**Kick-off: small motor with brake for our positioning axes**

We build small electric positioning axes and sell them through automation dealers. A vertical axis drops when its power goes off. We therefore need a compact hybrid stepper motor with a built-in holding brake and a fixed lead. Dealers fit it from stock with four screws and one plug, with nothing to set. Plan on 5,000 a year.

- **Drive:** 1.8° full step, 0.09 Nm holding torque, 6,000 rpm unloaded, open loop. The controller gives 48 V and 1.4 A a phase, halved at standstill.
- **Brake:** holds 0.2 Nm without power and releases on 24 V DC, also at 10% undervoltage. The parked shaft may have 1° of free play in all. We must be able to correct wear in our workshop.
- **Rated electrical input:** 17 W, brake included.
- **Shaft load:** 20 N across its end, 7 N along it either way.
- **Mounting, NEMA 11:** 28 mm square flange, four M2.5 threads 4.5 deep on a 23 mm square, pilot 22 (0/-0.03) and 2 high, plain shaft 5 (0/-0.013) and 20 long.
- **Room:** 110 mm behind the mounting face and 50 mm high. It may grow on one side only; the other three stay within 0.5 mm of the flange square. Mass up to 420 g with the lead.
- **Lead:** it ends in a straight 8-pole, A-coded M12 socket to IEC 61076-2-101, at least 130 mm ahead of the mounting face. Contacts 1 and 2 are phase A, 3 and 4 phase B, 7 and 8 the brake.
- **Protection:** IP65 housing, IP40 at the shaft exit.
- A later version with a position sensor and its own lead should share the housings.

We wind, machine, grind, coat and assemble in house. Regular suppliers cover castings, forgings, pressings, mouldings, extrusions, sintered parts, gears, magnets, springs, electronics and cables.

# The design

**Where the length goes**

The flange fixes the width at 28 mm, so torque has to come from length, and the brake must share that length. I stack everything on one shaft: a 7.5 mm flange plate, 35.5 mm of stator, a connection housing to 67 mm, a brake housing to 92.8 mm and a cover to 96 mm. The one side that may grow becomes a raised roof, and the wiring goes under it.

A cable straight out of the back loses at once. At a bend radius of five diameters, a 6 mm cable needs at least 30 mm more, which makes 126 mm against 110. So the connection housing gets a hood that reaches forward over the stator to 29 mm behind the flange. The cable leaves there, 21.6 mm above the axis, and its underside passes 4.6 mm above the flange's edge.

**Torque in a 17 mm rotor**

Fifty rotor teeth and two phases give 360/50/4 = 1.8°. The rotor is 17 mm across with 28 mm of toothed iron. The holding torque asks for a shear of 0.09/(2π × 0.0085² × 0.028) = 7 kPa in the air gap. One long magnet set would send all the flux through one magnet section of about 153 mm². I use two sets, each a 1 mm neodymium disc between two 7 mm packs, so each magnet feeds half the iron. An aluminium spacer separates the sets. The shaft is stainless 304, so that it doesn't short the magnets.

Each of the eight poles carries 20 turns of 0.25 mm wire. Thirty turns would raise the inductance 2.25 times and cost top speed. A mean turn is about 86 mm, so a pole has 0.6 ohm and a phase 2.4 ohm. The current density is 1.4/0.049 = 29 A/mm², which is high. The motor depends on the flange to carry heat away and on the halved current at standstill.

**Keeping a 0.07 mm gap open**

The radial air gap is 0.07 mm. If the tie bolts located the end caps, their 2.5 mm threads in 2.7 mm holes would allow 0.1 mm of shift and the rotor would rub. Instead each cap has a 17.13 mm spigot in the stator's 17.14 mm bore, turned in one chucking with its bearing seat.

The bearings are bought 695s, 41.5 mm apart. With 20 N at the shaft end, 25.2 mm ahead of the front bearing's centre, that bearing carries 20 × 66.7/41.5 = 32 N and the rear one 12 N. The shaft bends at 504 Nmm/12.2 mm³ = 41 MPa. Between the bearings it bows about 0.01 mm, which the gap allows. A wave washer behind the rear bearing presses with 24 N, over three times the 7 N axial load. A picked shim takes up the scatter of the stacks.

**A brake that needs no setting by the dealer**

A permanent-magnet brake would be short, but its coil must cancel the magnet: too much voltage fails as well as too little. A spring-applied brake only needs enough. Three springs of 15.3 N press a steel armature on a phenolic disc, and the disc on a counter plate. At a mean radius of 8.6 mm two faces need a friction of 0.2/(2 × 46 × 0.0086) = 0.25. With a single face, even a friction of 0.35 would hold only 0.14 Nm.

The spring force closes inside the brake, because the disc floats on a square hub; the bearings see none of it. The hub is locked by a set screw on the shaft's flat. With the tip's half width, at most 0.75 mm on a standard M2.5 flat point, as the lever, 0.2 Nm asks for at least 267 N of clamping, so that screw's tightening needs care. If it slips, a vertical axis drops, so a torque driver tightens this screw to 0.3 Nm: 0.3/(0.2 × 0.0025) = 600 N, about twice the need.

The coil takes 24/72 = 0.33 A, or 460 ampere-turns from 1,380 turns. I estimate 87 N of pull across the new 0.1 mm gap, hot and at 21.6 V, and 52 N across 0.2 mm, where the springs give 44 N. That makes 0.2 mm the wear limit. Three ground sleeves set the gap, and shorter ones reset it. The magnet is screwed flat to a 2.5 mm partition in the connection housing, which takes its 8 W.

**Housings, seals and four long bolts**

Only the corners have room for a long bolt outside the winding, and the flange threads already lie there. I let four M2.5 bolts run from the cover to the front cap and share those threads from behind. Separate screws for the rear would need more bosses beside a 25 mm brake in a 28 mm square. The bolts are 89 mm long and end 4.9 mm behind the flange face, 0.4 mm beyond the machine's screws. At 0.35 Nm each pulls 0.35/(0.2 × 0.0025) = 700 N, or 102 MPa under a 4 mm head on a 2.7 mm hole. That is bearable in A380, which yields at about 160 MPa. Each bolt reaches only 2.6 mm into the front cap, 2.2 mm less chamfers, but even half that cylinder sees only 700/8.6 = 81 MPa of shear, against about 190. In the bolt's thread, 700/3.39 = 206 MPa would yield soft 304, so it must be strain-hardened to A2-70 (450 MPa); the model names only 304.

Sealant closes the four joints, and a 0.2 mm epoxy coat seals the sheet edges. A rubber insert squeezes the cable. Behind it a crimped ring lies in resin cast into a tapered channel, so a pull on the lead doesn't reach the wires. The insert has a second port for a sensor lead, plugged for now, and 8.6 mm stays open round the shaft behind the rear cap. At the front the shaft passes a 5.5 mm hole without a lip seal: a 0.25 mm gap keeps out the 1 mm wire of IP40 and adds no drag.

**Making 5,000 a year**

A motor has 71 stator and 56 rotor sheets, 635,000 a year, so both come from progressive dies. The strip carries bonding varnish; bores and teeth are finished by honing and grinding. Caps, housings and cover are die-cast A380 with draft, and only seats, joints, bores and holes are machined; the cover is used as cast. The coil formers are moulded in PA6-GF30. Brake magnet and hub are turned from free-cutting steel, armature and counter plate blanked and ground. Bearings, magnets, couplers, small screws and the complete cordset are bought.

**Putting it together**

The stator is bonded, coated, wound and fitted with a junction board for its four leads. The rotor packs are pressed against the shaft's collar. The brake is built face up as a closed unit, gauged and tested, then screwed into the connection housing and plugged in there. The front cap stands in a fixture and takes stator, rotor, rear cap and connection housing. With 24 V on the brake, the hub slides in from behind, in plain view, and its screw is tightened to 0.3 Nm. Brake housing, cover and bolts follow, and the closed motor is magnetised.

The price is that the same four bolts hold everything. Correcting brake wear means a fixture and fresh sealant, so it is a workshop job.

**Check against the brief**

- Step 1.8°: met. Holding torque 0.09 Nm: to be tested; I estimate 0.14 Nm before saturation. 6,000 rpm: to be tested; estimate 6,400.
- Supply of 48 V and 1.4 A: the winding suits it; its temperature is to be tested.
- Brake 0.2 Nm: to be tested, since it rests on a friction of at least 0.26 at the wear limit. Release at 21.6 V: to be tested.
- Free play 1°: to be tested. Nominal fits give 0.55° at the hub and 0.32° at the armature, 0.87° in all, but another 0.01 mm of play in the hub's square uses up the rest, so the tolerances of square, notches and sleeves must be set before release to keep the sum within 1°.
- Wear correction: met, by changing the sleeves.
- Input 17 W: missed. Both phases at full current take 2 × 1.4² × 2.4 = 9.4 W, and the brake 8 W: 17.4 W cold, before any shaft power. At halved current it is 10.4 W. Before the design is released, a chopper must be added ahead of the brake coil that holds it at 16 V once the brake is open: 16²/72 = 3.6 W, or 13.0 W in all at full current, which leaves 4.0 W for shaft power and iron losses. Its circuit, its place among the leads under the roof and any delay it adds when the brake closes have to be worked out; the model doesn't have it. Hot, 16 V pulls 87 × (16/21.6)² = 48 N across 0.1 mm, just the force of the springs when open, and more with that gap closed; whether the brake stays open hot, with the supply 10% low, is to be tested.
- Shaft loads 20 N and 7 N: met: 32 N against a 695's static rating of about 430 N, 41 MPa, even tripled at the collar's sharp corner, against 304's fatigue limit of about 240 MPa, and 24 N of preload against 7 N.
- NEMA 11: met, with a 21.98 mm pilot and a 4.99 mm shaft. Machine screws that reach deeper than 4.5 mm can strike the tie bolts, so the dealers' fitting sheet must state that limit.
- Room: met, 96 mm long and 44.2 mm high. The underside stands 0.2 mm below the flange square.
- Mass 420 g: met. I specify 356 g; adding up the groups gives about 373 g, so the first motors are to be weighed.
- Lead: place and contacts met, with the socket's face 154 mm ahead and the contacts as asked. Voltage missed: the standard rates an 8-pole A-coded M12 at 30 V, and the phases get 48 V. Whether the buyer allows another connector, rated for 48 V, is still to be asked.
- IP65 and IP40: to be tested. The shaft gap is the weak place for water.
- Sensor version: to be tested. Port and space are there, but the sensor isn't designed, and the phase and brake leads cross the top of that space, so it has to be laid out there before the casting dies are ordered.
- Dealer fitting: met, four screws and one plug.

design.py (build123d, millimetres) builds the pieces and their assembly, and ends with product, the parts list, where each made piece names the folder of its shop programs. Its other words: bodies: what moves as one, the first standing still; joins: how the copies of a body hold; joints: a tree, each at 0 in the pose drawn; after: joints that move first; holds_by: the pair that keeps a setting, or hand, or load; stops: copies that meet at the end of a range; springs: their two ends; cables: drawn only; order: each copy with the way it comes from, and how far; show: about six seconds of the product at work; stands: false if it is held, hung or bolted down; mounted: what a wall, door or bench holds; part_of: the larger machine; in_place: wound, tied or threaded where it sits; yearly: how many are made in a year; spec: the ratings, loads, sizes and flows of such a product; drives: what moves each axis; tools: tool points with their payload. Part 1 of 2:

FILE: design.py
"""Two-phase hybrid stepper motor, 28 mm frame, long stack, with a spring-applied holding brake and an M12 lead.

Pieces are drawn in the motor's frame: z along the shaft toward the rear, y toward the roof, z = 0 on the flange.
"""
import math
from functools import cache

from build123d import *


# Frame and flange (NEMA 11)
WIDTH, CORNER_R = 28, 2
HOLE_SQUARE, MOUNT_D, MOUNT_DEPTH, MOUNT_SINK_D = 23, 2.5, 4.5, 2.7  # NEMA 11: four M2.5
PILOT_D, PILOT_HIGH, PILOT_EDGE = 21.98, 2, 0.3  # NEMA 11: pilot 22 0/-0.03
SHAFT_D, SHAFT_OUT, SHAFT_EDGE, CENTRE_D = 4.99, 20, 0.5, 1.9  # NEMA 11: shaft 5 0/-0.013
STACK_FRONT, STACK_REAR, BRAKE_SEAM, COVER_FRONT, LENGTH = 7.5, 43, 67, 92.8, 96
LEAD_IN = 0.3
STOCK, DRAFT_OUT, DRAFT_IN, CAST_R, TIP_R = 0.3, 1, 2, 0.8, 0.5  # die castings: machining stock, drafts, inside corners

# Stator: self-bonding sheets, stacked to length within 0.25 and sealed outside by an epoxy coat
SHEET, POLES, POLE_TEETH, TEETH = 0.5, 8, 5, 50
TOOTH_PITCH = 360 / TEETH  # a full step is a quarter of it: 1.8 degrees
ROTOR_D, AIR_GAP, GROOVE_W, GROOVE_DEEP = 17, 0.07, 0.66, 0.5
BORE_D = ROTOR_D + 2 * AIR_GAP
SHOE_BACK, SHOE_W, YOKE, POLE_W, SLOT_MOUTH, SLOT_R = 9.6, 5.8, 11.65, 2.2, 1.9, 0.3
BOLT_HOLE, COAT_T = 2.7, 0.2
KEY_PIN_D, KEY_PIN_LONG, KEY_PIN_OUT, KEY_PIN_R, KEY_PIN_ANGLE, KEY_PIN_HOLE = 1.5, 5, 2, 13.35, 225, 1.55  # clocks each end cap to the stack
KEY_SLOT_W, KEY_SLOT_DEEP, KEY_SLOT_LONG, KEY_SLOT_END = 1.6, 2.4, 1.2, 13.5
STACK = STACK_REAR - STACK_FRONT
STATOR_SHEETS = round(STACK / SHEET)
POLE_ANGLES = [k * 360 / POLES for k in range(POLES)]
HALF_POLE = 180 / POLES

# Insulation and winding: 20 turns of 0.25 wire a pole, four poles in series, 2.4 ohm and 1.4 mH a phase
LINER, LINER_CUFF, FORMER_WALL, FORMER_HIGH, COIL_BUILD, WIRE_D = 0.15, 1.2, 0.8, 3.4, 1.3, 0.28  # the cuff gives 1.35 of creepage to the core
COIL_IN, COIL_OUT, COIL_BORE_W, ARM_R = SHOE_BACK + LINER, YOKE - LINER, POLE_W + 2 * LINER, 0.3
ARM_HIGH = LINER_CUFF + ARM_R
LIP_W, LIP_T, POST_D, POST_R, PEG_D, PEG_LONG = 5.6, 0.8, 1.4, 11.7, 1, 1.2
FORMER_OUT, OCTAGON_R = YOKE + FORMER_WALL, 3.2

# Junction board, into which the winding ends and the four phase leads are soldered
BOARD_LIFT, BOARD_T, BOARD_FOOT, PEG_HOLE = 4.9, 0.8, 2.5, 1.2
BOARD_IN, BOARD_OUT, BOARD_R = 9, 12.15, 1.5  # its routed edges stay clear of the rear cap's boss and cast feet
PEG_ANGLES, REST_ANGLES = (HALF_POLE, 180 - HALF_POLE), (90 - HALF_POLE, 90 + HALF_POLE)
LEAD_ROW, LEAD_PITCH, PAD_R, PAD_HOLE = 10.2, 1.5, 10.2, 0.6
LEAD_X = [(1.5 - k) * LEAD_PITCH for k in range(4)]
PAD_ANGLES = (60, 34, 146, 120)  # winding ends A, A return, B, B return
BOARD_Z = STACK_REAR + BOARD_LIFT

# Rotor: two sets of north half, magnet and south half, stacked to length within 0.25 against the shaft's collar
HALF_SHEETS, MAGNET_D, MAGNET_T, MIDDLE_T, ROTOR_FRONT = 14, 15, 1, 1, 9.7
CORE_SEAT_D, CORE_BORE, LOOSE_BORE, JIG_HOLE, JIG_CLEAR, JIG_R = 5.05, 5.02, 5.1, 1.2, 1.4, 5.5
TOOTH_OFF = TOOTH_PITCH / 4  # from the jig holes, so that a pack that is turned over stands half a tooth on
HALF_LONG = HALF_SHEETS * SHEET
SET_LONG = 2 * HALF_LONG + MAGNET_T
SET_Z = (ROTOR_FRONT, ROTOR_FRONT + SET_LONG + MIDDLE_T)
ROTOR_REAR = SET_Z[1] + SET_LONG
SPACER_D, SPACER_LONG, SHAFT_COLLAR_LONG, TAPER_LONG = 7, 4, 2.5, 1

# Bearings 695, their wave washer and the shim that sets it
BEARING_BORE, BEARING_D, BEARING_W, INNER_RING_D, OUTER_RING_BORE = 5, 13, 4, 7.6, 8.1
JOURNAL_D, SEAT_D = 5.005, 13.01  # k5 and H7
BALL_D, BALL_CIRCLE_R = 2, 4.5
WAVE_OD, WAVE_ID, WAVE_T, WAVE_FREE, WAVE_FITTED, SHIM_D, SHIM_T = 12.6, 10, 0.25, 0.8, 0.6, 12.8, 0.6
BEARING_Z = (ROTOR_FRONT - SHAFT_COLLAR_LONG - BEARING_W, ROTOR_REAR + SPACER_LONG)
WAVE_Z = BEARING_Z[1] + BEARING_W

# Pilot sleeve
RING_D, RING_SINK, EXIT_D, EXIT_DEEP = 23.4, 0.3, 7.2, 1
RING_BACK, SLEEVE_D, SLEEVE_END, SHAFT_GAP_D = 1.3, 10.98, 2.9, 5.5  # the shaft exit is a plain gap, rated IP40

# End caps: each spigot bears on three sheets, and is turned in one chucking with its bearing seat
SPIGOT_D, SPIGOT_LONG, SPIGOT_EDGE, BOSS_D = BORE_D - 0.01, 1.7, 0.2, 17.3
CAP_BORE, RING_SEAT_D, CAP_POCKET = 11, 23.8, 3.8
RECESS_FLAT, RECESS_DIAGONAL, CAP_PLAY = 12.7, 14, 0.1
FOOT_IN, CAP_PLATE, CAP_HOLE, LEAD_SLOT_W = 12.7, 2, 9, 10
CAP_FOOT = WAVE_Z + WAVE_FITTED + SHIM_T - STACK_REAR
CAP_BACK = STACK_REAR + CAP_FOOT + CAP_PLATE

# Rear housings
HEIGHT, ROOF_R, EAVE_R, SEAM_EDGE = 44, 48, 0.8, 0.15
KEEL = 0.2  # draft of the underside from its parting line
AXIS_HIGH = WIDTH / 2 + KEEL
ROOF_Y = HEIGHT - WIDTH / 2
BOND_LINE = 0.1  # of sealant on the stator, so that the bolts clamp the rear cap; the other joints close metal to metal
HOUSING_Z = STACK_REAR + BOND_LINE
WALL, BOSS_R = 1.4, 2.6
LEDGE, HEAD_ROOM_R, PARTITION_T, SHAFT_HOLE = 1.4, 2.1, 2.5, 6  # the ledge bears on the rear cap, the partition carries the brake
SHELF_Y, ROOM_FLOOR, LEAD_WAY_W, LEAD_WAY_Y = 14.2, 53.6, 10, 5.5  # the cable's room, and the way up to it from motor and brake
TROUGH_W, TROUGH_H, TROUGH_Y, TROUGH_Z = 18, 4.4, 17.3, 2.3  # cores out the bar over the rear cap
DOWEL_D, DOWEL_LONG, DOWEL_X, DOWEL_Y, DOWEL_LOOSE, DOWEL_DEEP, DOWEL_BOSS_R = 2, 6, 8.2, -11.9, 2.03, 4, 1.9  # ISO 2338 m6, pressed in H7
BRAKE_SEAT_D, BRAKE_ROOM_D = 25.04, 25.3

# Hood, scallop and cable insert
HOOD_FRONT, HOOD_R, HOOD_CORNER_R, HOOD_UNDER, HOOD_EDGE = 29, 28, 2, 15.7, 0.4
SCALLOP_W, SCALLOP_END, SCALLOP_FLOOR, SCALLOP_SAG = 15.5, 51, 27.5, 1.2
WINDOW_W, WINDOW_H, WINDOW_R, PORT_Y, PORT_X, INSERT_SINK, PLUG_FRONT = 20.2, 9.4, 1.2, 21.6, 5, 0.2, 31.2
WINDOW_BACK, CHANNEL_W, CHANNEL_DRAFT, EAR_T, EAR_W, SQUEEZE = 37, 22.6, 1.5, 2, 22.2, 0.2
PLUG_HEAD_D, PLUG_HEAD_T, CRIMP_FLATS, CRIMP_BORE, CRIMP_LONG, ANCHOR_LONG = 7.6, 1.5, 7, 5.7, 3, 6
INSERT_BACK = WINDOW_BACK + EAR_T
CRIMP_Z = INSERT_BACK + (ANCHOR_LONG - CRIMP_LONG) / 2

# Cover
NOTCH_W, COVER_EDGE = 5.4, 0.3
LUG_T = 1.1  # the thinnest wall of a die casting
COVER_WALL, COVER_LIP, COVER_LIP_T, LIP_PLAY = 2, 1, 1.1, 0.15

# Four M2.5 through bolts from the cover to the front cap; 0.35 N m gives 700 N each, 100 MPa under the head
BOLT_HEAD_D, BOLT_HEAD_HIGH, BOLT_EDGE = 4, 2, 0.2
BOLT_KEY, BOLT_KEY_DEEP, BOLT_PITCH, BOLT_THREAD = 2, 1.2, 0.45, 6
BOLT_TIP_ROOM = 0.4  # leaves the machine's screws their full depth on a short stack
BOLT_SEAT = COVER_FRONT + LUG_T
BOLT_LONG = BOLT_SEAT - MOUNT_DEPTH - BOLT_TIP_ROOM
BOLT_SHANK_D = MOUNT_D - 0.65 * BOLT_PITCH

# The brake's screws, ISO 4762 M1.6, tightened to 0.12 N m
SCREW_D, SCREW_PITCH, SCREW_CLEAR, SCREW_HEAD_D, SCREW_HEAD_HIGH, SCREW_KEY = 1.6, 0.35, 1.8, 3, 1.6, 1.5
BRAKE_SCREW_LONG, MAGNET_SCREW_LONG, TAP_DEEP, DRILL_DEEP = 12, 6, 4.4, 5.4

# Brake: 2 faces x 46 N x mean radius 8.6 hold 0.2 N m from a friction of 0.26, and 0.28 N m at the lining's least 0.35.
# Hot and at 21.6 V the magnet pulls 87 N across the new gap and 52 N across 0.2, the wear limit, where the springs give 44 N.
# Closed, it has 0.55 degrees of play at the hub and 0.32 at the armature: under half a step
BRAKE_D, BRAKE_CIRCLE_R, BRAKE_GAP, BRAKE_SEAT_Z = 25, 10.8, 0.1, 63
SCREW_ANGLES, SPRING_ANGLES, MAGNET_SCREW_ANGLES = (30, 150, 270), (90, 210, 330), (45, 135, 225, 315)
PLATE_T, DISC_D, DISC_T, BAND_BORE, DISC_RELIEF, ARMATURE_T, ARMATURE_BORE = 1.1, 18.6, 3, 15.6, 0.3, 2.6, 5
BODY_LONG, BODY_BORE, BODY_DEEP, CORE_D, POLE_BORE, STUD_D, STUD_HOLE = 19, 18.2, 16, 11.8, 4.6, 6.03, 6
LEAD_HOLE, LEAD_Y, BUSH_BORE, BUSH_COLLAR_D, BUSH_COLLAR_T = 3, 7.5, 2, 4, 0.8
WRAP_T, WRAP_PLAY, POTTING, RESIN_PLAY = 0.15, 0.05, 0.2, 0.02
GUIDE_D, GUIDE_BORE, GUIDE_NOTCH, GUIDE_SEAT_D, GUIDE_SEAT_DEEP = 2.48, 1.7, 2.54, 2.5, 1.5
SPRING_D, SPRING_WIRE, SPRING_COILS, SPRING_FREE, SPRING_FITTED, POCKET_D = 2.5, 0.5, 14, 12.7, 10, 2.65
HUB_D, HUB_LONG, HUB_COLLAR, HUB_SQUARE, HUB_EDGE, HUB_SHORT, DISC_SQUARE, DISC_SQUARE_R = 13, 8, 4, 9.96, 0.5, 0.4, 10, 0.8
HUB_BORE, TAIL_D, TAIL_Z, TAIL_CENTRE_D, FLAT_Y, FLAT_LONG, SET_D, SET_SCREW_LONG = 4, 3.98, 58, 1.5, 1.6, 6.6, 2.5, 4
POLE_FACE = BRAKE_SEAT_Z + BODY_LONG
ARMATURE_Z = POLE_FACE + BRAKE_GAP
DISC_Z = ARMATURE_Z + ARMATURE_T
PLATE_Z = DISC_Z + DISC_T
HUB_Z = DISC_Z + HUB_SHORT  # set from the armature; the hub slides 1 either way on the shaft, which takes up the stacks' scatter
SHAFT_END = HUB_Z + HUB_LONG
POCKET_DEEP = SPRING_FITTED - BRAKE_GAP
GUIDE_LONG = PLATE_Z - POLE_FACE + GUIDE_SEAT_DEEP

# Wire-to-wire couplers for phases and brake, on the side walls of the cable's room
COUPLER_Y, COUPLER_Z, COUPLER_H, COUPLER_LONG, COUPLER_PITCH, COUPLER_WALL = 20.6, 57.5, 4.4, 9, 2, 0.8
COUPLER_FLOOR, PLUG_LONG, PLUG_GRIP = 4.5, 7.5, 0.06

# Cable and M12 socket (IEC 61076-2-101, A-coded, 8 poles)
CABLE_D, BEND_START, BEND_END, SWING_X, SWING_Y, SOCKET_Z = 6, 0, -92, 16, 14.5, -154
JACKET_END, JACKET_BORE, CORE_RING, CORE_WIRE_D, LEAD_D, JACKET_IN = 46, 4.2, 1.3, 1, 0.9, 28
CARRIER_D, CONTACT_R, KEY_ANGLE, KEY_W, KEY_DEEP = 8.2, 2.75, 263, 1, 0.8
NUT_D, NUT_FRONT, NUT_BACK, NUT_THREAD, KNURLS, KNURL_ROWS, KNURL_DEEP = 14.5, 1.8, 12.8, 12, 44, 14, 0.08  # M12 x 1 coupling thread
GRIP_FRONT, GRIP_D, GRIP_STEP, NECK_D, FLARE_Z, FLARE_D, SOCKET_LONG = 14, 13, 33.2, 9, 42.3, 10.8, 45
RIB_Z, RIB_PITCH, RIB_D = 18.1, 2.3, 14
COLLAR_Z, COLLAR_T, COLLAR_D, CARRIER_LONG, CARRIER_TAIL_D, CONTACT_D, CONTACT_END = 10, 1.4, 11, 19, 7.6, 1.4, 21

BASE = (Align.CENTER, Align.CENTER, Align.MIN)
CORNERS = [(x * HOLE_SQUARE / 2, y * HOLE_SQUARE / 2) for x, y in ((1, 1), (-1, 1), (-1, -1), (1, -1))]


def polar(r, angle):
    return r * math.cos(math.radians(angle)), r * math.sin(math.radians(angle))


def lean(depth, angle):
    """How far a face with this draft moves over the depth."""
    return depth * math.tan(math.radians(angle))


def turned(outline):
    """A solid of revolution about z from its (radius, z) outline."""
    with BuildPart() as part:
        with BuildSketch(Plane.XZ):
            Polygon(*outline, align=None)
        revolve(axis=Axis.Z)
    return part.part


def ring(outside, bore, long):
    return turned([(bore / 2, 0), (outside / 2, 0), (outside / 2, long), (bore / 2, long)])


def drafted(first, z0, second, z1):
    """A straight-walled solid between two outlines."""
    with BuildPart() as part:
        loft([Plane.XY.offset(z0) * first, Plane.XY.offset(z1) * second], ruled=True)
    return part.part


def die_core(first, z0, second, z1):
    """A drafted core whose tip, at z0, is rounded."""
    with BuildPart() as core:
        add(drafted(first, z0, second, z1))
        fillet(min(core.faces().filter_by(Axis.Z), key=lambda face: abs(face.center().Z - z0)).edges(), TIP_R)
    return core.part


def rounded_box(w, h, r, inset=0, y=0):
    with BuildSketch() as sketch:
        with Locations((0, y)):
            RectangleRounded(w - 2 * inset, h - 2 * inset, r - inset)
    return sketch.sketch


def octagon(flat, diagonal, r):
    with BuildSketch() as sketch:
        Rectangle(2 * flat, 2 * flat)
        Rectangle(2 * diagonal, 2 * diagonal, rotation=45, mode=Mode.INTERSECT)
        fillet(sketch.vertices(), r)
    return sketch.sketch


def recess_outline(inset=0):
    """The recess in the connection housing that takes the rear cap."""
    return octagon(RECESS_FLAT - inset, RECESS_DIAGONAL - inset, OCTAGON_R - inset)


BRAKE_SCREWS = [polar(BRAKE_CIRCLE_R, a) for a in SCREW_ANGLES]
BRAKE_SPRINGS = [polar(BRAKE_CIRCLE_R, a) for a in SPRING_ANGLES]
MAGNET_SCREWS = [polar(BRAKE_CIRCLE_R, a) for a in MAGNET_SCREW_ANGLES]
KEY_PIN_HOLES = [polar(KEY_PIN_R, KEY_PIN_ANGLE), polar(-KEY_PIN_R, KEY_PIN_ANGLE)]
JIG_HOLES = [(JIG_R, 0), (-JIG_R, 0)]
DOWELS = [(DOWEL_X, DOWEL_Y), (-DOWEL_X, DOWEL_Y)]


# ---------------------------------------------------------------- stator

def slot_corners(inset=0):
    """One winding slot, centred on +x between two poles."""
    side = [(SHOE_BACK + inset, SHOE_W / 2), (SHOE_BACK + inset, POLE_W / 2 + inset), (YOKE - inset, POLE_W / 2 + inset)]
    half = [tuple(Vector(u, v).rotate(Axis.Z, -HALF_POLE))[:2] for u, v in side]
    return [*half, ((YOKE - inset) / math.cos(math.radians(HALF_POLE)), 0), *[(x, -y) for x, y in reversed(half)]]


def slot_outline(inset=0):
    with BuildSketch() as sketch:
        Polygon(*slot_corners(inset), align=None)
        fillet(sketch.vertices().sort_by(Axis.X)[2:], SLOT_R - inset)
    return sketch.sketch


def pole_grooves():
    return [a + (k - (POLE_TEETH - 2) / 2) * TOOTH_PITCH for a in POLE_ANGLES for k in range(POLE_TEETH - 1)]


def make_stator_sheet():
    with BuildPart() as sheet:
        with BuildSketch():
            add(rounded_box(WIDTH, WIDTH, CORNER_R, COAT_T))
            Circle(BORE_D / 2, mode=Mode.SUBTRACT)
            with PolarLocations(0, POLES, HALF_POLE):
                add(slot_outline(), mode=Mode.SUBTRACT)
            with PolarLocations(SHOE_BACK, POLES, HALF_POLE):
                Rectangle(POLE_W, SLOT_MOUTH, mode=Mode.SUBTRACT)
            with Locations(*[Location(polar(BORE_D / 2, a), a) for a in pole_grooves()]):
                SlotOverall(2 * GROOVE_DEEP, GROOVE_W, mode=Mode.SUBTRACT)
            with Locations(*CORNERS):
                Circle(BOLT_HOLE / 2, mode=Mode.SUBTRACT)
            with Locations(*KEY_PIN_HOLES):
                Circle(KEY_PIN_HOLE / 2, mode=Mode.SUBTRACT)  # also for the stacking jig's pins
        extrude(amount=SHEET)
    return sheet.part


def make_stack_coat():
    """The resin that is cured on the outside of the bonded stack and seals it."""
    with BuildPart() as coat:
        with BuildSketch():
            RectangleRounded(WIDTH, WIDTH, CORNER_R)
            add(rounded_box(WIDTH, WIDTH, CORNER_R, COAT_T), mode=Mode.SUBTRACT)
        extrude(amount=STACK)
    return coat.part


def dowel(d, long):
    r, edge = d / 2, d / 10
    return turned([(0, 0), (r - edge, 0), (r, edge), (r, long - edge), (r - edge, long), (0, long)])


def make_key_pin():
    return dowel(KEY_PIN_D, KEY_PIN_LONG)


def make_slot_liner():
    with BuildPart() as liner:
        with BuildSketch():
            add(slot_outline())
            add(slot_outline(LINER), mode=Mode.SUBTRACT)
            with Locations((SHOE_BACK, 0)):
                Rectangle(POLE_W, SLOT_MOUTH + 2 * LINER, mode=Mode.SUBTRACT)
        extrude(amount=STACK + 2 * LINER_CUFF)
    return liner.part


def post_outline(angle):
    """A post for the board; it stands out from the former's wall over a slot."""
    with BuildSketch() as sketch:
        with Locations(Location(polar(POST_R + POST_D / 4, angle), angle)):
            SlotOverall(1.5 * POST_D, POST_D)
    return sketch.sketch


def coil_former(board_posts):
    """End insulator: an outer wall, and an arm and a lip over each pole. Its windows fit over the liners' cuffs."""
    slope = lean(FORMER_HIGH, 0.5)
    with BuildPart() as arm:
        with BuildSketch(Plane.YZ.offset(SHOE_BACK - LIP_T / 2)) as section:
            Rectangle(POLE_W, ARM_HIGH, align=(Align.CENTER, Align.MIN))
            fillet(section.vertices().group_by(Axis.Y)[-1], ARM_R)
        extrude(amount=YOKE - SHOE_BACK + LIP_T)
        with BuildSketch():
            with Locations((SHOE_BACK - LIP_T / 2, 0)):
                RectangleRounded(LIP_T, LIP_W, 0.3)
        extrude(amount=FORMER_HIGH, taper=0.5)
    with BuildPart() as former:
        add(drafted(octagon(FORMER_OUT, FORMER_OUT, OCTAGON_R), 0, octagon(FORMER_OUT - slope, FORMER_OUT - slope, OCTAGON_R), FORMER_HIGH))
        add(drafted(octagon(YOKE, YOKE, SLOT_R), 0, octagon(YOKE + slope, YOKE + slope, SLOT_R), FORMER_HIGH), mode=Mode.SUBTRACT)
        with PolarLocations(0, POLES):
            add(arm.part)
        for angle in (*PEG_ANGLES, *REST_ANGLES) if board_posts else ():
            extrude(Plane.XY.offset(ARM_HIGH) * post_outline(angle), amount=BOARD_LIFT - ARM_HIGH, taper=0.5)
            if angle in PEG_ANGLES:
                with Locations((*polar(POST_R, angle), BOARD_LIFT)):
                    Cylinder(PEG_D / 2, PEG_LONG, align=BASE)
    return former.part


def make_front_former():
    return coil_former(False)


def make_rear_former():
    return coil_former(True)


def make_stator_coil():
    """The winding of the pole on +x, as one body"""
    long = STACK + 2 * ARM_HIGH
    with BuildPart() as coil:
        with BuildSketch(Plane.YZ.offset(COIL_IN)):
            with Locations((0, STACK / 2)):
                RectangleRounded(COIL_BORE_W + 2 * COIL_BUILD, long + 2 * COIL_BUILD, ARM_R + COIL_BUILD)
                RectangleRounded(COIL_BORE_W, long, ARM_R, mode=Mode.SUBTRACT)
        extrude(amount=COIL_OUT - COIL_IN)
        fillet(coil.faces().filter_by(Axis.X).edges(), 0.3)
    return coil.part


def board_outline():
    with BuildSketch() as sketch:
        add(octagon(BOARD_OUT, BOARD_OUT, BOARD_R))
        Circle(BOARD_IN, mode=Mode.SUBTRACT)
        with Locations((0, BOARD_FOOT)):
            Rectangle(WIDTH, WIDTH, align=(Align.CENTER, Align.MIN), mode=Mode.INTERSECT)
    return sketch.sketch


def make_junction_board():
    with BuildPart() as board:
        extrude(board_outline(), amount=BOARD_T)
        for d, places in ((PEG_HOLE, [polar(POST_R, a) for a in PEG_ANGLES]), (PAD_HOLE, [polar(PAD_R, a) for a in PAD_ANGLES]),
                          (PAD_HOLE, [(x, LEAD_ROW) for x in LEAD_X])):
            with Locations(*places):
                Hole(d / 2)
    return board.part


# ---------------------------------------------------------------- rotor

def shaft_outline():
    """The ground faces from the drive end to the tail, as (radius, z)."""
    r, journal, seat, tail, collar = SHAFT_D / 2, JOURNAL_D / 2, CORE_SEAT_D / 2, TAIL_D / 2, ROTOR_FRONT - SHAFT_COLLAR_LONG
    return [(r, SHAFT_EDGE - SHAFT_OUT), (r, BEARING_Z[0] - TAPER_LONG), (journal, BEARING_Z[0]), (journal, collar), (SPACER_D / 2, collar),
            (SPACER_D / 2, ROTOR_FRONT), (seat, ROTOR_FRONT), (seat, ROTOR_REAR), (journal, ROTOR_REAR + TAPER_LONG), (journal, WAVE_Z),
            (r, WAVE_Z + TAPER_LONG), (r, TAIL_Z - TAPER_LONG), (tail, TAIL_Z), (tail, SHAFT_END - LEAD_IN)]


def make_shaft():
    """Stainless, so that it doesn't short the magnets. Its collar stops the front bearing and the rotor's packs; it is ground between two centres."""
    with BuildPart() as shaft:
        add(turned([(0, lean(CENTRE_D / 2, 60) - SHAFT_OUT), (CENTRE_D / 2, -SHAFT_OUT), (SHAFT_D / 2 - SHAFT_EDGE, -SHAFT_OUT), *shaft_outline(),
                    (TAIL_D / 2 - LEAD_IN, SHAFT_END), (TAIL_CENTRE_D / 2, SHAFT_END), (0, SHAFT_END - lean(TAIL_CENTRE_D / 2, 60))]))
        with Locations((0, FLAT_Y, SHAFT_END - FLAT_LONG)):
            Box(SHAFT_D, SHAFT_D, HUB_LONG, align=(Align.CENTER, Align.MIN, Align.MIN), mode=Mode.SUBTRACT)
    return shaft.part


def make_rotor_sheet():
    with BuildPart() as sheet:
        with BuildSketch():
            Circle(ROTOR_D / 2)
            with PolarLocations(ROTOR_D / 2, TEETH, TOOTH_OFF):
                SlotOverall(2 * GROOVE_DEEP, GROOVE_W, mode=Mode.SUBTRACT)
            Circle(CORE_BORE / 2, mode=Mode.SUBTRACT)
            with Locations(*JIG_HOLES):
                Circle(JIG_HOLE / 2, mode=Mode.SUBTRACT)  # the press's two pins run through the whole rotor and clock its four packs
        extrude(amount=SHEET)
    return sheet.part


def rotor_washer(thick):
    with BuildPart() as washer:
        add(ring(MAGNET_D, LOOSE_BORE, thick))
        with Locations(*JIG_HOLES):
            Hole(JIG_CLEAR / 2)
    return washer.part


def make_rotor_magnet():
    return rotor_washer(MAGNET_T)


def make_middle_spacer():
    return rotor_washer(MIDDLE_T)


def make_bearing_spacer():
    return ring(SPACER_D, LOOSE_BORE, SPACER_LONG)


def make_bearing_inner():
    with BuildPart() as inner:
        add(ring(INNER_RING_D, BEARING_BORE, BEARING_W))
        with Locations((0, 0, BEARING_W / 2)):
            Torus(BALL_CIRCLE_R, BALL_D / 2 + 0.01, mode=Mode.SUBTRACT)  # raceway
    return inner.part


def make_bearing_outer():
    """Outer ring with balls and shields."""
    with BuildPart() as outer:
        add(ring(BEARING_D, OUTER_RING_BORE, BEARING_W))
        with Locations((0, 0, 0), (0, 0, BEARING_W - 0.3)):
            Cylinder(BEARING_D / 2 - 1, 0.3, align=BASE, mode=Mode.SUBTRACT)
        with Locations((0, 0, BEARING_W / 2)):
            Torus(BALL_CIRCLE_R, BALL_D / 2)  # the row of balls
    return outer.part


def wave_edge(radius):
    wave = (WAVE_FREE - WAVE_T) / 2
    return Edge.make_spline([(*polar(radius, a), wave + wave * math.cos(math.radians(3 * a))) for a in range(0, 360, 10)], periodic=True)


def make_preload_shim():
    """Picked in steps of 0.05 to take up the scatter of the two stacks."""
    return ring(SHIM_D, WAVE_ID, SHIM_T)


def make_wave_washer():
    """Drawn at its free height."""
    with BuildPart() as washer:
        extrude(Face.make_surface_from_curves(wave_edge(WAVE_ID / 2), wave_edge(WAVE_OD / 2)), amount=WAVE_T, dir=(0, 0, 1))
    return washer.part


# ---------------------------------------------------------------- end caps

def cast_boss(r, root, tip):
    """A drafted boss that runs into its floor on a fillet."""
    wide, under = r + lean(abs(tip - root), DRAFT_IN), root + math.copysign(0.5, root - tip)
    with BuildPart() as boss:
        with BuildSketch(Plane.XZ) as section:
            Polygon((0, tip), (r, tip), (wide, root), (wide + 1, root), (wide + 1, under), (0, under), align=None)
            fillet([v for v in section.vertices() if abs(v.X - wide) < 0.01], TIP_R)
        revolve(axis=Axis.Z)
    return boss.part


def key_slot():
    """The slot for the stator's key pin. It opens toward the axis; at the rear it runs through a foot of the cap and ends in the housing."""
    with BuildSketch() as sketch:
        with Locations(Location(polar(KEY_SLOT_END - KEY_SLOT_LONG / 2, KEY_PIN_ANGLE), KEY_PIN_ANGLE)):
            SlotCenterToCenter(KEY_SLOT_LONG, KEY_SLOT_W)
    return sketch.sketch


def front_cap_casting():
    face, floor, tip = STACK_FRONT + STOCK, STACK_FRONT - CAP_POCKET, STACK_FRONT + SPIGOT_LONG + STOCK
    boss, pocket, bore, seat, shoulder = SPIGOT_D / 2 + STOCK, RECESS_FLAT + 0.05, CAP_BORE / 2 - STOCK, SEAT_D / 2 - STOCK, BEARING_Z[0] + STOCK
    narrow = pocket - lean(face - floor, DRAFT_IN)
    with BuildPart() as cap:
        add(drafted(rounded_box(WIDTH, WIDTH, CORNER_R, lean(face + STOCK, DRAFT_OUT)), -STOCK, rounded_box(WIDTH, WIDTH, CORNER_R), face))
        add(die_core(octagon(narrow, narrow, OCTAGON_R), floor, octagon(pocket, pocket, OCTAGON_R), face), mode=Mode.SUBTRACT)
        add(cast_boss(boss, floor, tip))
        add(turned([(0, -STOCK), (RING_SEAT_D / 2 - STOCK, -STOCK), (RING_SEAT_D / 2 - 2 * STOCK, RING_BACK - STOCK), (bore, RING_BACK - STOCK),
                    (bore - lean(shoulder, DRAFT_IN), shoulder), (seat - lean(tip - shoulder, DRAFT_IN), shoulder), (seat, tip), (0, tip)]), mode=Mode.SUBTRACT)
    return cap.part


def make_front_cap():
    """Seats the front bearing and centres in the stator bore. The corner threads take the machine's screws from the front and the tie bolts from behind."""
    floor, tip, boss, spigot, seat, bore = STACK_FRONT - CAP_POCKET, STACK_FRONT + SPIGOT_LONG, BOSS_D / 2, SPIGOT_D / 2, SEAT_D / 2, CAP_BORE / 2
    with BuildPart() as cap:
        add(front_cap_casting())
        add(turned([(RING_SEAT_D / 2, 0), (WIDTH, 0), (WIDTH, STACK_FRONT), (boss + 3, STACK_FRONT), (boss + 3, floor), (boss, floor), (boss, STACK_FRONT),
                    (spigot, STACK_FRONT), (spigot, tip - SPIGOT_EDGE), (spigot - SPIGOT_EDGE, tip), (seat + LEAD_IN, tip), (seat, tip - LEAD_IN),
                    (seat, BEARING_Z[0]), (bore, BEARING_Z[0]), (bore, RING_BACK + LEAD_IN), (bore + LEAD_IN, RING_BACK), (RING_SEAT_D / 2, RING_BACK)]), mode=Mode.INTERSECT)
        extrude(Plane.XY.offset(STACK_FRONT) * key_slot(), amount=-KEY_SLOT_DEEP, mode=Mode.SUBTRACT)
        with Locations(*CORNERS):
            Hole(MOUNT_D / 2)
            Cone(MOUNT_SINK_D / 2, 0, MOUNT_SINK_D / 2, align=BASE, mode=Mode.SUBTRACT)
        with Locations(*[(x, y, STACK_FRONT - MOUNT_SINK_D / 2) for x, y in CORNERS]):
            Cone(0, MOUNT_SINK_D / 2, MOUNT_SINK_D / 2, align=BASE, mode=Mode.SUBTRACT)
    return cap.part


def make_pilot_sleeve():
    """Centres the motor on the machine; its spigot stands in the bore that is cut with the bearing seat."""
    pilot, sleeve = PILOT_D / 2, SLEEVE_D / 2
    return turned([(EXIT_D / 2, -PILOT_HIGH), (pilot - PILOT_EDGE, -PILOT_HIGH), (pilot, PILOT_EDGE - PILOT_HIGH), (pilot, RING_SINK), (RING_D / 2, RING_SINK),
                   (RING_D / 2, RING_BACK), (sleeve, RING_BACK), (sleeve, SLEEVE_END - LEAD_IN), (sleeve - LEAD_IN, SLEEVE_END), (SHAFT_GAP_D / 2, SLEEVE_END),
                   (SHAFT_GAP_D / 2, EXIT_DEEP - PILOT_HIGH), (EXIT_D / 2, EXIT_DEEP - PILOT_HIGH)])


def rear_cap_casting():
    """A plate with the bearing boss and four feet that stand on the stator's corners; z = 0 on the stator."""
    back, tip, boss, bore = CAP_FOOT + CAP_PLATE + STOCK, -SPIGOT_LONG - STOCK, SPIGOT_D / 2 + STOCK, SEAT_D / 2 - STOCK
    narrow, flare = FOOT_IN - lean(CAP_FOOT + STOCK, DRAFT_IN), lean(back - CAP_FOOT, DRAFT_IN)
    with BuildPart() as cap:
        add(drafted(recess_outline(CAP_PLAY), -STOCK, recess_outline(CAP_PLAY + lean(back + STOCK, DRAFT_OUT)), back))
        chamfer(cap.faces().sort_by(Axis.Z)[-1].edges(), STOCK + LEAD_IN)
        add(Rot(Z=45) * drafted(rounded_box(2 * FOOT_IN, 2 * FOOT_IN, 1), -STOCK, rounded_box(2 * narrow, 2 * narrow, 1), CAP_FOOT), mode=Mode.SUBTRACT)
        for angle in (0, 90):  # blunt ends of the feet
            add(Rot(Z=angle) * drafted(rounded_box(2 * WIDTH, 13.6, 1), -STOCK, rounded_box(2 * WIDTH, 13.1, 1), CAP_FOOT), mode=Mode.SUBTRACT)
        slot_y = SPIGOT_D / 2 + WIDTH / 2
        add(cast_boss(boss, CAP_FOOT, tip))
        add(drafted(rounded_box(LEAD_SLOT_W, WIDTH, CAST_R, 0, slot_y), CAP_FOOT, rounded_box(LEAD_SLOT_W, WIDTH, CAST_R, -flare, slot_y), back), mode=Mode.SUBTRACT)
        add(turned([(0, tip), (bore, tip), (bore - lean(CAP_FOOT - tip, DRAFT_IN), CAP_FOOT - STOCK), (CAP_HOLE / 2 + 0.1, CAP_FOOT - STOCK),
                    (CAP_HOLE / 2, back), (0, back)]), mode=Mode.SUBTRACT)
    return cap.part


def make_rear_cap():
    boss, spigot, seat, back = BOSS_D / 2, SPIGOT_D / 2, SEAT_D / 2, CAP_FOOT + CAP_PLATE
    with BuildPart() as cap:
        add(rear_cap_casting())
        add(turned([(0, CAP_FOOT), (seat, CAP_FOOT), (seat, LEAD_IN - SPIGOT_LONG), (seat + LEAD_IN, -SPIGOT_LONG), (spigot - SPIGOT_EDGE, -SPIGOT_LONG),
                    (spigot, SPIGOT_EDGE - SPIGOT_LONG), (spigot, 0), (boss, 0), (boss, CAP_FOOT), (boss + 3, CAP_FOOT), (boss + 3, 0), (WIDTH, 0),
                    (WIDTH, back), (0, back)]), mode=Mode.INTERSECT)
        extrude(key_slot(), amount=KEY_SLOT_DEEP, mode=Mode.SUBTRACT)
    return cap.part


# ---------------------------------------------------------------- housings

def roof_at(x, inset=0):
    return ROOF_Y - ROOF_R + math.sqrt((ROOF_R - inset) ** 2 - x * x)


def housing_outline(inset=0, round_eaves=True):
    half = WIDTH / 2 - inset
    eave = roof_at(half, inset)
    with BuildSketch() as sketch:
        with BuildLine():
            Polyline((-half, eave), (-half, -half), (0, -half - KEEL), (half, -half), (half, eave))
            ThreePointArc((half, eave), (0, ROOF_Y - inset), (-half, eave))
        make_face()
        fillet(sketch.vertices().group_by(Axis.Y)[1], CORNER_R - inset)
        if round_eaves:
            fillet(sketch.vertices().group_by(Axis.Y)[-1], EAVE_R - inset)
    return sketch.sketch


def inside_outline(bottom, inset, bosses=()):
    """The inside of a housing from this height up to the roof; bosses are (places, radius)."""
    half = WIDTH / 2 - WALL - inset
    eave = roof_at(half, WALL + inset)
    with BuildSketch() as sketch:
        with BuildLine():
            Polyline((-half, eave), (-half, bottom + inset), (half, bottom + inset), (half, eave))
            ThreePointArc((half, eave), (0, ROOF_Y - WALL - inset), (-half, eave))
        make_face()
        for places, r in bosses:
            with Locations(*places):
                Circle(r + inset, mode=Mode.SUBTRACT)
        fillet(sketch.vertices(), CAST_R)
    return sketch.sketch


def room_outline(inset=0, dowels=False):
    """The inside of the brake housing, with a boss round each bolt, and round each dowel at its front."""
    return inside_outline(WALL - WIDTH / 2, inset, [(CORNERS, BOSS_R), *([(DOWELS, DOWEL_BOSS_R)] if dowels else [])])


def hood_plan(sink=0):
    """Everything behind the hood's convex front; z = 0 on the connection housing's seal face."""
    half, front = WIDTH / 2, HOOD_FRONT + sink - HOUSING_Z
    side = front + HOOD_R - math.sqrt(HOOD_R ** 2 - half ** 2)
    with BuildPart() as plan:
        with BuildSketch(Plane.XZ) as sketch:
            with BuildLine():
                Polyline((-half, side), (-half, WIDTH), (half, WIDTH), (half, side))
                ThreePointArc((half, side), (0, front), (-half, side))
            make_face()
            fillet(sketch.vertices().group_by(Axis.Y)[0], HOOD_CORNER_R)
        extrude(amount=HEIGHT, both=True)
    return plan.part


@cache
def scallop():
    """The dished thumb hollow in the roof, with draft toward the front and a chamfer on its lip."""
    r, long = SCALLOP_W / 2, SCALLOP_END - SCALLOP_W / 2 - HOOD_FRONT
    dish_r = (r * r + SCALLOP_SAG ** 2) / (2 * SCALLOP_SAG)
    lip_rise = HOOD_R / dish_r
    with BuildPart() as hollow:
        with BuildSketch(Plane.XY.offset(long)) as section:
            with Locations((0, dish_r)):
                Circle(dish_r)
            Rectangle(2 * r, 6, align=(Align.CENTER, Align.MIN), mode=Mode.INTERSECT)
        extrude(amount=-long - 2)
        with BuildSketch(Plane.XY.offset(long)):
            add(section.sketch_local)
            split(bisect_by=Plane.YZ)
        revolve(axis=Axis((0, 0, long), (0, -1, 0)), revolution_arc=180)
        with BuildSketch(Plane.YZ):
            Polygon((-HOOD_EDGE - 2 * lip_rise, -2), (2 * lip_rise - HOOD_EDGE, 2), (2 * lip_rise - HOOD_EDGE, -2), align=None)
        extrude(amount=r, both=True)
    return Pos(0, SCALLOP_FLOOR, HOOD_FRONT - HOUSING_Z) * Rot(X=-DRAFT_OUT) * hollow.part


def window(grow=0):
    """The opening in the hood that grips the cable insert."""
    narrow = lean(WINDOW_BACK - HOOD_FRONT, CHANNEL_DRAFT)
    return drafted(rounded_box(WINDOW_W, WINDOW_H, WINDOW_R, -grow, PORT_Y), HOOD_FRONT - HOUSING_Z,
                   rounded_box(WINDOW_W, WINDOW_H, WINDOW_R, narrow - grow, PORT_Y), WINDOW_BACK - HOUSING_Z)


def channel_outline(width, inset=0):
    return rounded_box(width, WINDOW_H - 2 * lean(WINDOW_BACK - HOOD_FRONT, CHANNEL_DRAFT), CAST_R, inset, PORT_Y)


def channel(front, back, inset=0):
    """The channel behind the window, between these two places along the motor."""
    ends = [(channel_outline(CHANNEL_W, inset - lean(z - WINDOW_BACK, CHANNEL_DRAFT)), z - HOUSING_Z) for z in (front, back)]
    return drafted(*ends[0], *ends[1])


def shaft_room_outline(inset=0):
    """The room behind the rear cap, widened round the heads of the magnet's screws."""
    with BuildSketch() as sketch:
        add(octagon(RECESS_FLAT - LEDGE - inset, RECESS_DIAGONAL - LEDGE - inset, OCTAGON_R / 2))
        with Locations(*MAGNET_SCREWS):
            Circle(HEAD_ROOM_R + STOCK - inset)
    return sketch.sketch


def lead_way_outline(grow=0):
    return rounded_box(LEAD_WAY_W, PORT_Y - LEAD_WAY_Y, CAST_R, -grow, (PORT_Y + LEAD_WAY_Y) / 2)


@cache
def connection_cores():
    """What the front and the rear slide form inside the connection housing."""
    seat, floor, end = CAP_BACK - STOCK - HOUSING_Z, ROOM_FLOOR - HOUSING_Z, BRAKE_SEAM + STOCK - HOUSING_Z
    wall_front, wall_back, brake = BRAKE_SEAT_Z - PARTITION_T - HOUSING_Z, BRAKE_SEAT_Z + STOCK - HOUSING_Z, BRAKE_SEAT_D / 2 - STOCK
    with BuildPart() as front:
        add(drafted(recess_outline(STOCK), -STOCK, recess_outline(STOCK + lean(seat + STOCK, DRAFT_IN)), seat))
        add(die_core(shaft_room_outline(lean(wall_front - seat, DRAFT_IN)), wall_front, shaft_room_outline(), seat))
    with BuildPart() as rear:
        add(die_core(inside_outline(SHELF_Y, lean(end - floor, DRAFT_IN)), floor, inside_outline(SHELF_Y, 0), end))
        add(channel(WINDOW_BACK, ROOM_FLOOR + TIP_R))
        add(die_core(rounded_box(TROUGH_W, TROUGH_H, 2, 0, TROUGH_Y), TROUGH_Z, rounded_box(TROUGH_W, TROUGH_H, 2, -lean(floor - TROUGH_Z, DRAFT_IN), TROUGH_Y), floor + TIP_R))
        add(drafted(lead_way_outline(), floor, lead_way_outline(lean(end - floor, DRAFT_IN)), end))
        add(turned([(0, wall_front), (SHAFT_HOLE / 2, wall_front), (SHAFT_HOLE / 2 + lean(wall_back - wall_front, 2 * DRAFT_IN), wall_back),
                    (brake - lean(end - wall_back, 2 * DRAFT_IN), wall_back), (brake, end), (0, end)]))
        add(front.part, mode=Mode.SUBTRACT)
    return [front.part, window()], [rear.part]


@cache
def connection_skin():
    """The outside. The eaves' round runs on along the hood's front; its lower edge and the scallop's rim are rounded too."""
    front, end = HOOD_FRONT - HOUSING_Z, BRAKE_SEAM + STOCK - HOUSING_Z
    with BuildPart() as scalloped:
        extrude(Plane.XY.offset(front - 1.5) * housing_outline(-0.01, round_eaves=False), amount=end - front + 2)
        add(scallop(), mode=Mode.SUBTRACT)
        roof = max(scalloped.faces().filter_by(GeomType.CYLINDER), key=lambda face: face.area)
        fillet([edge for edge in scalloped.edges(Select.NEW) if edge in roof.edges()], HOOD_EDGE)
    with BuildPart() as skin:
        extrude(Plane.XY.offset(front - 1) * housing_outline(round_eaves=False), amount=end - front + 1)
        add(hood_plan(), mode=Mode.INTERSECT)
        with BuildSketch(Plane.YZ):
            Polygon((-WIDTH, front), (HOOD_UNDER, front), (HOOD_UNDER + lean(front, DRAFT_OUT), -STOCK), (-WIDTH, -STOCK), align=None)
        extrude(amount=WIDTH, both=True, mode=Mode.SUBTRACT)
        for edge, r in ((-1, EAVE_R), (0, HOOD_EDGE)):
            fillet(skin.faces().filter_by(GeomType.CYLINDER).sort_by(Axis.Z)[0].edges().sort_by(Axis.Y)[edge], r)
        add(scalloped.part, mode=Mode.INTERSECT)
    return skin.part


def connection_housing_casting():
    front, rear = connection_cores()
    with BuildPart() as housing:
        add(connection_skin())
        for core in front + rear:
            add(core, mode=Mode.SUBTRACT)
    return housing.part


def make_connection_housing():
    """Clamps the rear cap to the stator, carries the brake and leads the cable out forward; z = 0 on its seal face."""
    long, seat, brake = BRAKE_SEAM - HOUSING_Z, BRAKE_SEAT_Z - HOUSING_Z, BRAKE_SEAT_D / 2
    with BuildPart() as housing:
        add(connection_housing_casting())
        split(bisect_by=Plane.XY.offset(long), keep=Keep.BOTTOM)
        chamfer(housing.faces().filter_by(Axis.Z).sort_by(Axis.Z)[-1].outer_wire().edges(), SEAM_EDGE)
        with Locations((0, HOOD_UNDER + lean(HOOD_FRONT - HOUSING_Z, DRAFT_OUT), 0)):
            Box(2 * WIDTH, 2 * WIDTH, 1, align=(Align.CENTER, Align.MAX, Align.MAX), mode=Mode.SUBTRACT)
        extrude(recess_outline(), amount=CAP_BACK - HOUSING_Z, mode=Mode.SUBTRACT)
        extrude(key_slot(), amount=KEY_SLOT_DEEP, mode=Mode.SUBTRACT)
        add(turned([(0, seat), (brake, seat), (brake, long), (0, long)]), mode=Mode.SUBTRACT)
        with Locations(*CORNERS):
            Cylinder(BOLT_HOLE / 2, long, align=BASE, mode=Mode.SUBTRACT)
        with Locations(*[(x, y, seat - PARTITION_T) for x, y in MAGNET_SCREWS]):
            Cylinder(SCREW_CLEAR / 2, PARTITION_T, align=BASE, mode=Mode.SUBTRACT)
        with Locations(*[(x, y, long) for x, y in DOWELS]):
            Hole(DOWEL_D / 2, DOWEL_DEEP)
    return housing.part


def make_dowel():
    return dowel(DOWEL_D, DOWEL_LONG)


@cache
def brake_housing_cores():
    """The front and the rear slide meet in the middle."""
    long = COVER_FRONT - BRAKE_SEAM
    waist = lean(long / 2 + STOCK, DRAFT_IN)
    return drafted(room_outline(0, True), -STOCK, room_outline(waist, True), long / 2), drafted(room_outline(waist), long / 2, room_outline(), long + STOCK)


def make_brake_housing():
    """An open shell that goes on over the finished brake, on two dowels."""
    long = COVER_FRONT - BRAKE_SEAM
    with BuildPart() as housing:
        extrude(housing_outline(), amount=long)
        chamfer(housing.faces().filter_by(Axis.Z).edges(), SEAM_EDGE)
        add(brake_housing_cores(), mode=Mode.SUBTRACT)
        Cylinder(BRAKE_ROOM_D / 2, long, align=BASE, mode=Mode.SUBTRACT)
        with Locations(*CORNERS):
            Hole(BOLT_HOLE / 2)
        with Locations(*DOWELS):
            Cylinder(DOWEL_LOOSE / 2, DOWEL_DEEP, align=BASE, mode=Mode.SUBTRACT)
    return housing.part


def screw_notches(grow):
    """Open to the sides above, and to the corners below."""
    with BuildSketch() as sketch:
        for x, y in CORNERS:
            high = NOTCH_W if y > 0 else 2 * NOTCH_W
            with Locations((x + math.copysign(NOTCH_W / 2, x), y - (high - NOTCH_W) / 2)):
                RectangleRounded(2 * NOTCH_W + 2 * grow, high + 2 * grow, NOTCH_W / 2 - 0.5 + grow)
    return sketch.sketch


def make_cover():
    """z = 0 on its seal face, which lies flat on the brake housing; a lip centres it."""
    thick = LENGTH - COVER_FRONT
    lip_slope, deep = lean(COVER_LIP, DRAFT_IN), thick - COVER_WALL
    lip_in = LIP_PLAY + lip_slope + COVER_LIP_T
    with BuildPart() as cover:
        add(drafted(housing_outline(), 0, housing_outline(lean(thick, 2 * DRAFT_OUT)), thick))
        chamfer(cover.faces().sort_by(Axis.Z)[-1].edges(), COVER_EDGE)
        for low, high in zip(screw_notches(0).faces(), screw_notches(lean(thick - LUG_T, 2 * DRAFT_IN)).faces()):
            add(die_core(low, LUG_T, high, thick), mode=Mode.SUBTRACT)
        add(drafted(room_outline(LIP_PLAY + lip_slope), -COVER_LIP, room_outline(LIP_PLAY), 0))
        add(die_core(room_outline(lip_in + lean(COVER_LIP + deep, 2 * DRAFT_IN)), deep, room_outline(lip_in), -COVER_LIP), mode=Mode.SUBTRACT)
        with Locations(*CORNERS):
            Cone(BOLT_HOLE / 2 + lean(LUG_T, 2 * DRAFT_IN), BOLT_HOLE / 2, LUG_T, align=BASE, mode=Mode.SUBTRACT)
    return cover.part

def make_cable_insert():
    """Drawn unsqueezed; its ears bear behind the window. z = 0 on the connection housing's seal face."""
    with BuildPart() as insert:
        add(window(SQUEEZE))
        add(hood_plan(INSERT_SINK), mode=Mode.INTERSECT)
        chamfer(insert.faces().filter_by(GeomType.CYLINDER).sort_by(SortBy.AREA)[-1].edges(), SQUEEZE + LEAD_IN)
        extrude(Plane.XY.offset(WINDOW_BACK - HOUSING_Z) * channel_outline(EAR_W), amount=EAR_T)
        with Locations((PORT_X, PORT_Y), (-PORT_X, PORT_Y)):
            Hole(CABLE_D / 2 - SQUEEZE, WIDTH)
    return insert.part


def make_blanking_plug():
    long, r = INSERT_BACK - PLUG_FRONT, CABLE_D / 2
    return turned([(0, 0), (r - LEAD_IN, 0), (r, LEAD_IN), (r, long), (PLUG_HEAD_D / 2, long), (PLUG_HEAD_D / 2, long + PLUG_HEAD_T), (0, long + PLUG_HEAD_T)])


def make_crimp_ring():
    """As crimped, to a hexagon."""
    with BuildPart() as crimp:
        with BuildSketch():
            RegularPolygon(CRIMP_FLATS / 2, 6, major_radius=False)
            Circle(CRIMP_BORE / 2, mode=Mode.SUBTRACT)
        extrude(amount=CRIMP_LONG)
    return crimp.part


def make_cable_anchor():
    """Resin cast in the tapered channel. It holds the crimp ring against pull, push and twist, and backs the insert and the blanking plug."""
    with BuildPart() as resin:
        add(channel(INSERT_BACK, INSERT_BACK + ANCHOR_LONG, RESIN_PLAY))
        with Locations((PORT_X, PORT_Y, CRIMP_Z - HOUSING_Z)):
            add(make_crimp_ring(), mode=Mode.SUBTRACT)
            Cylinder(CABLE_D / 2, 2 * ANCHOR_LONG, mode=Mode.SUBTRACT)
        with Locations((-PORT_X, PORT_Y, INSERT_BACK - HOUSING_Z)):
            Cylinder(PLUG_HEAD_D / 2, PLUG_HEAD_T, align=BASE, mode=Mode.SUBTRACT)
    return resin.part


# ---------------------------------------------------------------- brake

def make_brake_hub():
    """z = 0 on the end of its square, which is chamfered on flats and corners to find the disc."""
    r, bore, square = HUB_D / 2, HUB_BORE / 2, HUB_LONG - HUB_COLLAR
    with BuildPart() as driver:
        Box(HUB_SQUARE, HUB_SQUARE, square, align=BASE)
        chamfer(driver.faces().sort_by(Axis.Z)[0].edges(), HUB_EDGE)
        with Locations((0, 0, square)):
            Box(2 * HUB_D, 2 * HUB_D, HUB_COLLAR, align=BASE)
    with BuildPart() as hub:
        add(turned([(bore, LEAD_IN), (bore + LEAD_IN, 0), (r - HUB_EDGE, 0), (r, HUB_EDGE), (r, HUB_LONG - LEAD_IN), (r - LEAD_IN, HUB_LONG), (bore, HUB_LONG)]))
        add(driver.part, mode=Mode.INTERSECT)
        with Locations(Location((0, 0, HUB_LONG - HUB_COLLAR / 2), (-90, 0, 0))):
            Cylinder(SET_D / 2, HUB_D, align=BASE, mode=Mode.SUBTRACT)
    return hub.part


def friction_disc_blank(stock):
    r, band, relief = DISC_D / 2, BAND_BORE / 2, DISC_T - DISC_RELIEF
    with BuildPart() as disc:
        add(turned([(0, -stock), (r - lean(DISC_T + stock, DRAFT_OUT), -stock), (r + lean(stock, DRAFT_OUT), DISC_T + stock), (band + stock, DISC_T + stock), (band - DISC_RELIEF, relief), (0, relief)]))
        with BuildSketch():
            RectangleRounded(DISC_SQUARE - 2 * stock, DISC_SQUARE - 2 * stock, DISC_SQUARE_R - stock)
        extrude(amount=DISC_T, both=True, mode=Mode.SUBTRACT)
        chamfer(disc.faces().sort_by(Axis.Z)[0].inner_wires()[0].edges(), LEAD_IN + 2 * stock)
    return disc.part


def make_friction_disc():
    """Only its outer band bears: the armature's side is relieved, and the counter plate is a ring."""
    return friction_disc_blank(0)


def make_counter_plate():
    with BuildPart() as plate:
        add(ring(BRAKE_D, BAND_BORE, PLATE_T))
        with Locations(*BRAKE_SCREWS):
            Hole(SCREW_CLEAR / 2)
    return plate.part


def make_armature():
    """Three broached notches ride on the guide sleeves and take the braking torque."""
    with BuildPart() as armature:
        with BuildSketch():
            Circle(BRAKE_D / 2 - LEAD_IN)
            Circle(ARMATURE_BORE / 2, mode=Mode.SUBTRACT)
            with Locations(*[Location(polar(BRAKE_CIRCLE_R + GUIDE_NOTCH / 2, a), a) for a in SCREW_ANGLES]):
                SlotCenterToCenter(GUIDE_NOTCH, GUIDE_NOTCH, mode=Mode.SUBTRACT)
        extrude(amount=ARMATURE_T)
    return armature.part


def make_guide_sleeve():
    """Ground in steps of 0.02, and picked to suit the measured disc and armature: this sets the gap, and resets it after wear."""
    return ring(GUIDE_D, GUIDE_BORE, GUIDE_LONG)


def tapped_hole():
    """A blind hole for one of the brake's screws, from z = 0 upward."""
    core = (SCREW_D - SCREW_PITCH) / 2
    return turned([(0, 0), (SCREW_D / 2, 0), (SCREW_D / 2, TAP_DEEP), (core, TAP_DEEP), (core, DRILL_DEEP), (0, DRILL_DEEP)])


def make_magnet_body():
    """z = 0 on its back, which is screwed flat on the partition and sheds the coil's heat there. The leads leave through its floor."""
    r, floor = BRAKE_D / 2, BODY_LONG - BODY_DEEP
    with BuildPart() as body:
        add(turned([(STUD_HOLE / 2, 0), (r - LEAD_IN, 0), (r, LEAD_IN), (r, BODY_LONG - LEAD_IN), (r - LEAD_IN, BODY_LONG), (BODY_BORE / 2, BODY_LONG),
                    (BODY_BORE / 2, floor), (STUD_HOLE / 2, floor)]))
        with Locations(*[(x, y, BODY_LONG) for x, y in BRAKE_SCREWS]):
            Hole(GUIDE_SEAT_D / 2, GUIDE_SEAT_DEEP)
        with Locations(*[Location((x, y, BODY_LONG - GUIDE_SEAT_DEEP), (180, 0, 0)) for x, y in BRAKE_SCREWS], *MAGNET_SCREWS):
            add(tapped_hole(), mode=Mode.SUBTRACT)
        with Locations(*[(x, y, BODY_LONG) for x, y in BRAKE_SPRINGS]):
            Hole(POCKET_D / 2, POCKET_DEEP)
        with Locations((0, LEAD_Y)):
            Cylinder(LEAD_HOLE / 2, floor, align=BASE, mode=Mode.SUBTRACT)
    return body.part


def make_magnet_pole():
    """Hollow for the shaft, and ground flush with the body's face. Across the plating, remanence holds 30 N at most against the springs' 48 N."""
    stud, bore, floor = STUD_D / 2, POLE_BORE / 2, BODY_LONG - BODY_DEEP
    return turned([(bore, LEAD_IN), (stud - LEAD_IN, LEAD_IN), (stud, 2 * LEAD_IN), (stud, floor), (CORE_D / 2, floor), (CORE_D / 2, BODY_LONG), (bore, BODY_LONG)])


WRAP_IN, WRAP_OUT, WRAP_LONG = CORE_D + 2 * WRAP_PLAY, BODY_BORE - 2 * POTTING, BODY_DEEP - 3 * POTTING
COIL_Z = BRAKE_SEAT_Z + BODY_LONG - BODY_DEEP


def make_brake_coil():
    """1380 turns of 0.14 wire, 72 ohm: 460 ampere-turns at 24 V."""
    return ring(WRAP_OUT - 2 * WRAP_T, WRAP_IN + 2 * WRAP_T, WRAP_LONG - 3 * WRAP_T)


def make_coil_wrap():
    """Tape all round the coil, which centres it on the pole. It is doubled on the floor, where the wire's start runs between its layers to the splices in the bush."""
    with BuildPart() as wrap:
        add(ring(WRAP_OUT, WRAP_IN, WRAP_LONG))
        with Locations((0, 0, 2 * WRAP_T)):
            add(make_brake_coil(), mode=Mode.SUBTRACT)
        with Locations((0, LEAD_Y)):
            Cylinder(BUSH_BORE / 2, 3 * WRAP_T, align=BASE, mode=Mode.SUBTRACT)
    return wrap.part


def make_coil_potting():
    outer, inner, top = BODY_BORE / 2 - RESIN_PLAY, CORE_D / 2 + RESIN_PLAY, BODY_DEEP - POTTING
    return turned([(WRAP_OUT / 2, 0), (outer, 0), (outer, top), (inner, top), (inner, WRAP_LONG), (WRAP_OUT / 2, WRAP_LONG)])


def make_lead_bush():
    """Lines the lead hole; z = 0 on the magnet's back."""
    long, r = BODY_LONG - BODY_DEEP, LEAD_HOLE / 2 + 0.1
    return turned([(BUSH_BORE / 2, -BUSH_COLLAR_T), (BUSH_COLLAR_D / 2, -BUSH_COLLAR_T), (BUSH_COLLAR_D / 2, 0), (r, 0), (r, long), (BUSH_BORE / 2, long)])


def make_brake_spring():
    return ring(SPRING_D, SPRING_D - 2 * SPRING_WIRE, SPRING_FITTED)


# ---------------------------------------------------------------- couplers

def coupler(poles):
    """Keyed receptacle; z = 0 where the cable's cores enter it."""
    wide = poles * COUPLER_PITCH
    with BuildPart() as receptacle:
        Box(wide + 2 * COUPLER_WALL, COUPLER_H, COUPLER_LONG, align=BASE)
        with Locations((0, 0, COUPLER_FLOOR)):
            Box(wide, COUPLER_H - 2 * COUPLER_WALL, COUPLER_LONG, align=BASE, mode=Mode.SUBTRACT)
        with Locations((0, COUPLER_H / 2, COUPLER_FLOOR)):
            Box(1.2, 2, COUPLER_LONG, align=BASE, mode=Mode.SUBTRACT)  # keyway
    return receptacle.part


def coupler_plug(poles):
    wide, thick = poles * COUPLER_PITCH, COUPLER_H - 2 * COUPLER_WALL
    with BuildPart() as plug:
        Box(wide + PLUG_GRIP, thick, PLUG_LONG, align=BASE)
        with Locations((0, COUPLER_H / 2 - 0.5)):
            Box(1, 1, PLUG_LONG, align=BASE)  # key
        with Locations((0, 0, PLUG_LONG - 1.5)):
            Box(wide + 2 * COUPLER_WALL, thick, 1.5, align=BASE)  # finger grip
    return plug.part


def make_phase_coupler():
    return coupler(4)


def make_phase_plug():
    return coupler_plug(4)


def make_brake_coupler():
    return coupler(2)


def make_brake_plug():
    return coupler_plug(2)


# ---------------------------------------------------------------- screws

def hex_socket(across, deep):
    with BuildPart() as socket:
        with BuildSketch():
            RegularPolygon(across / 2, 6, major_radius=False)
        extrude(amount=-deep)
    return socket.part
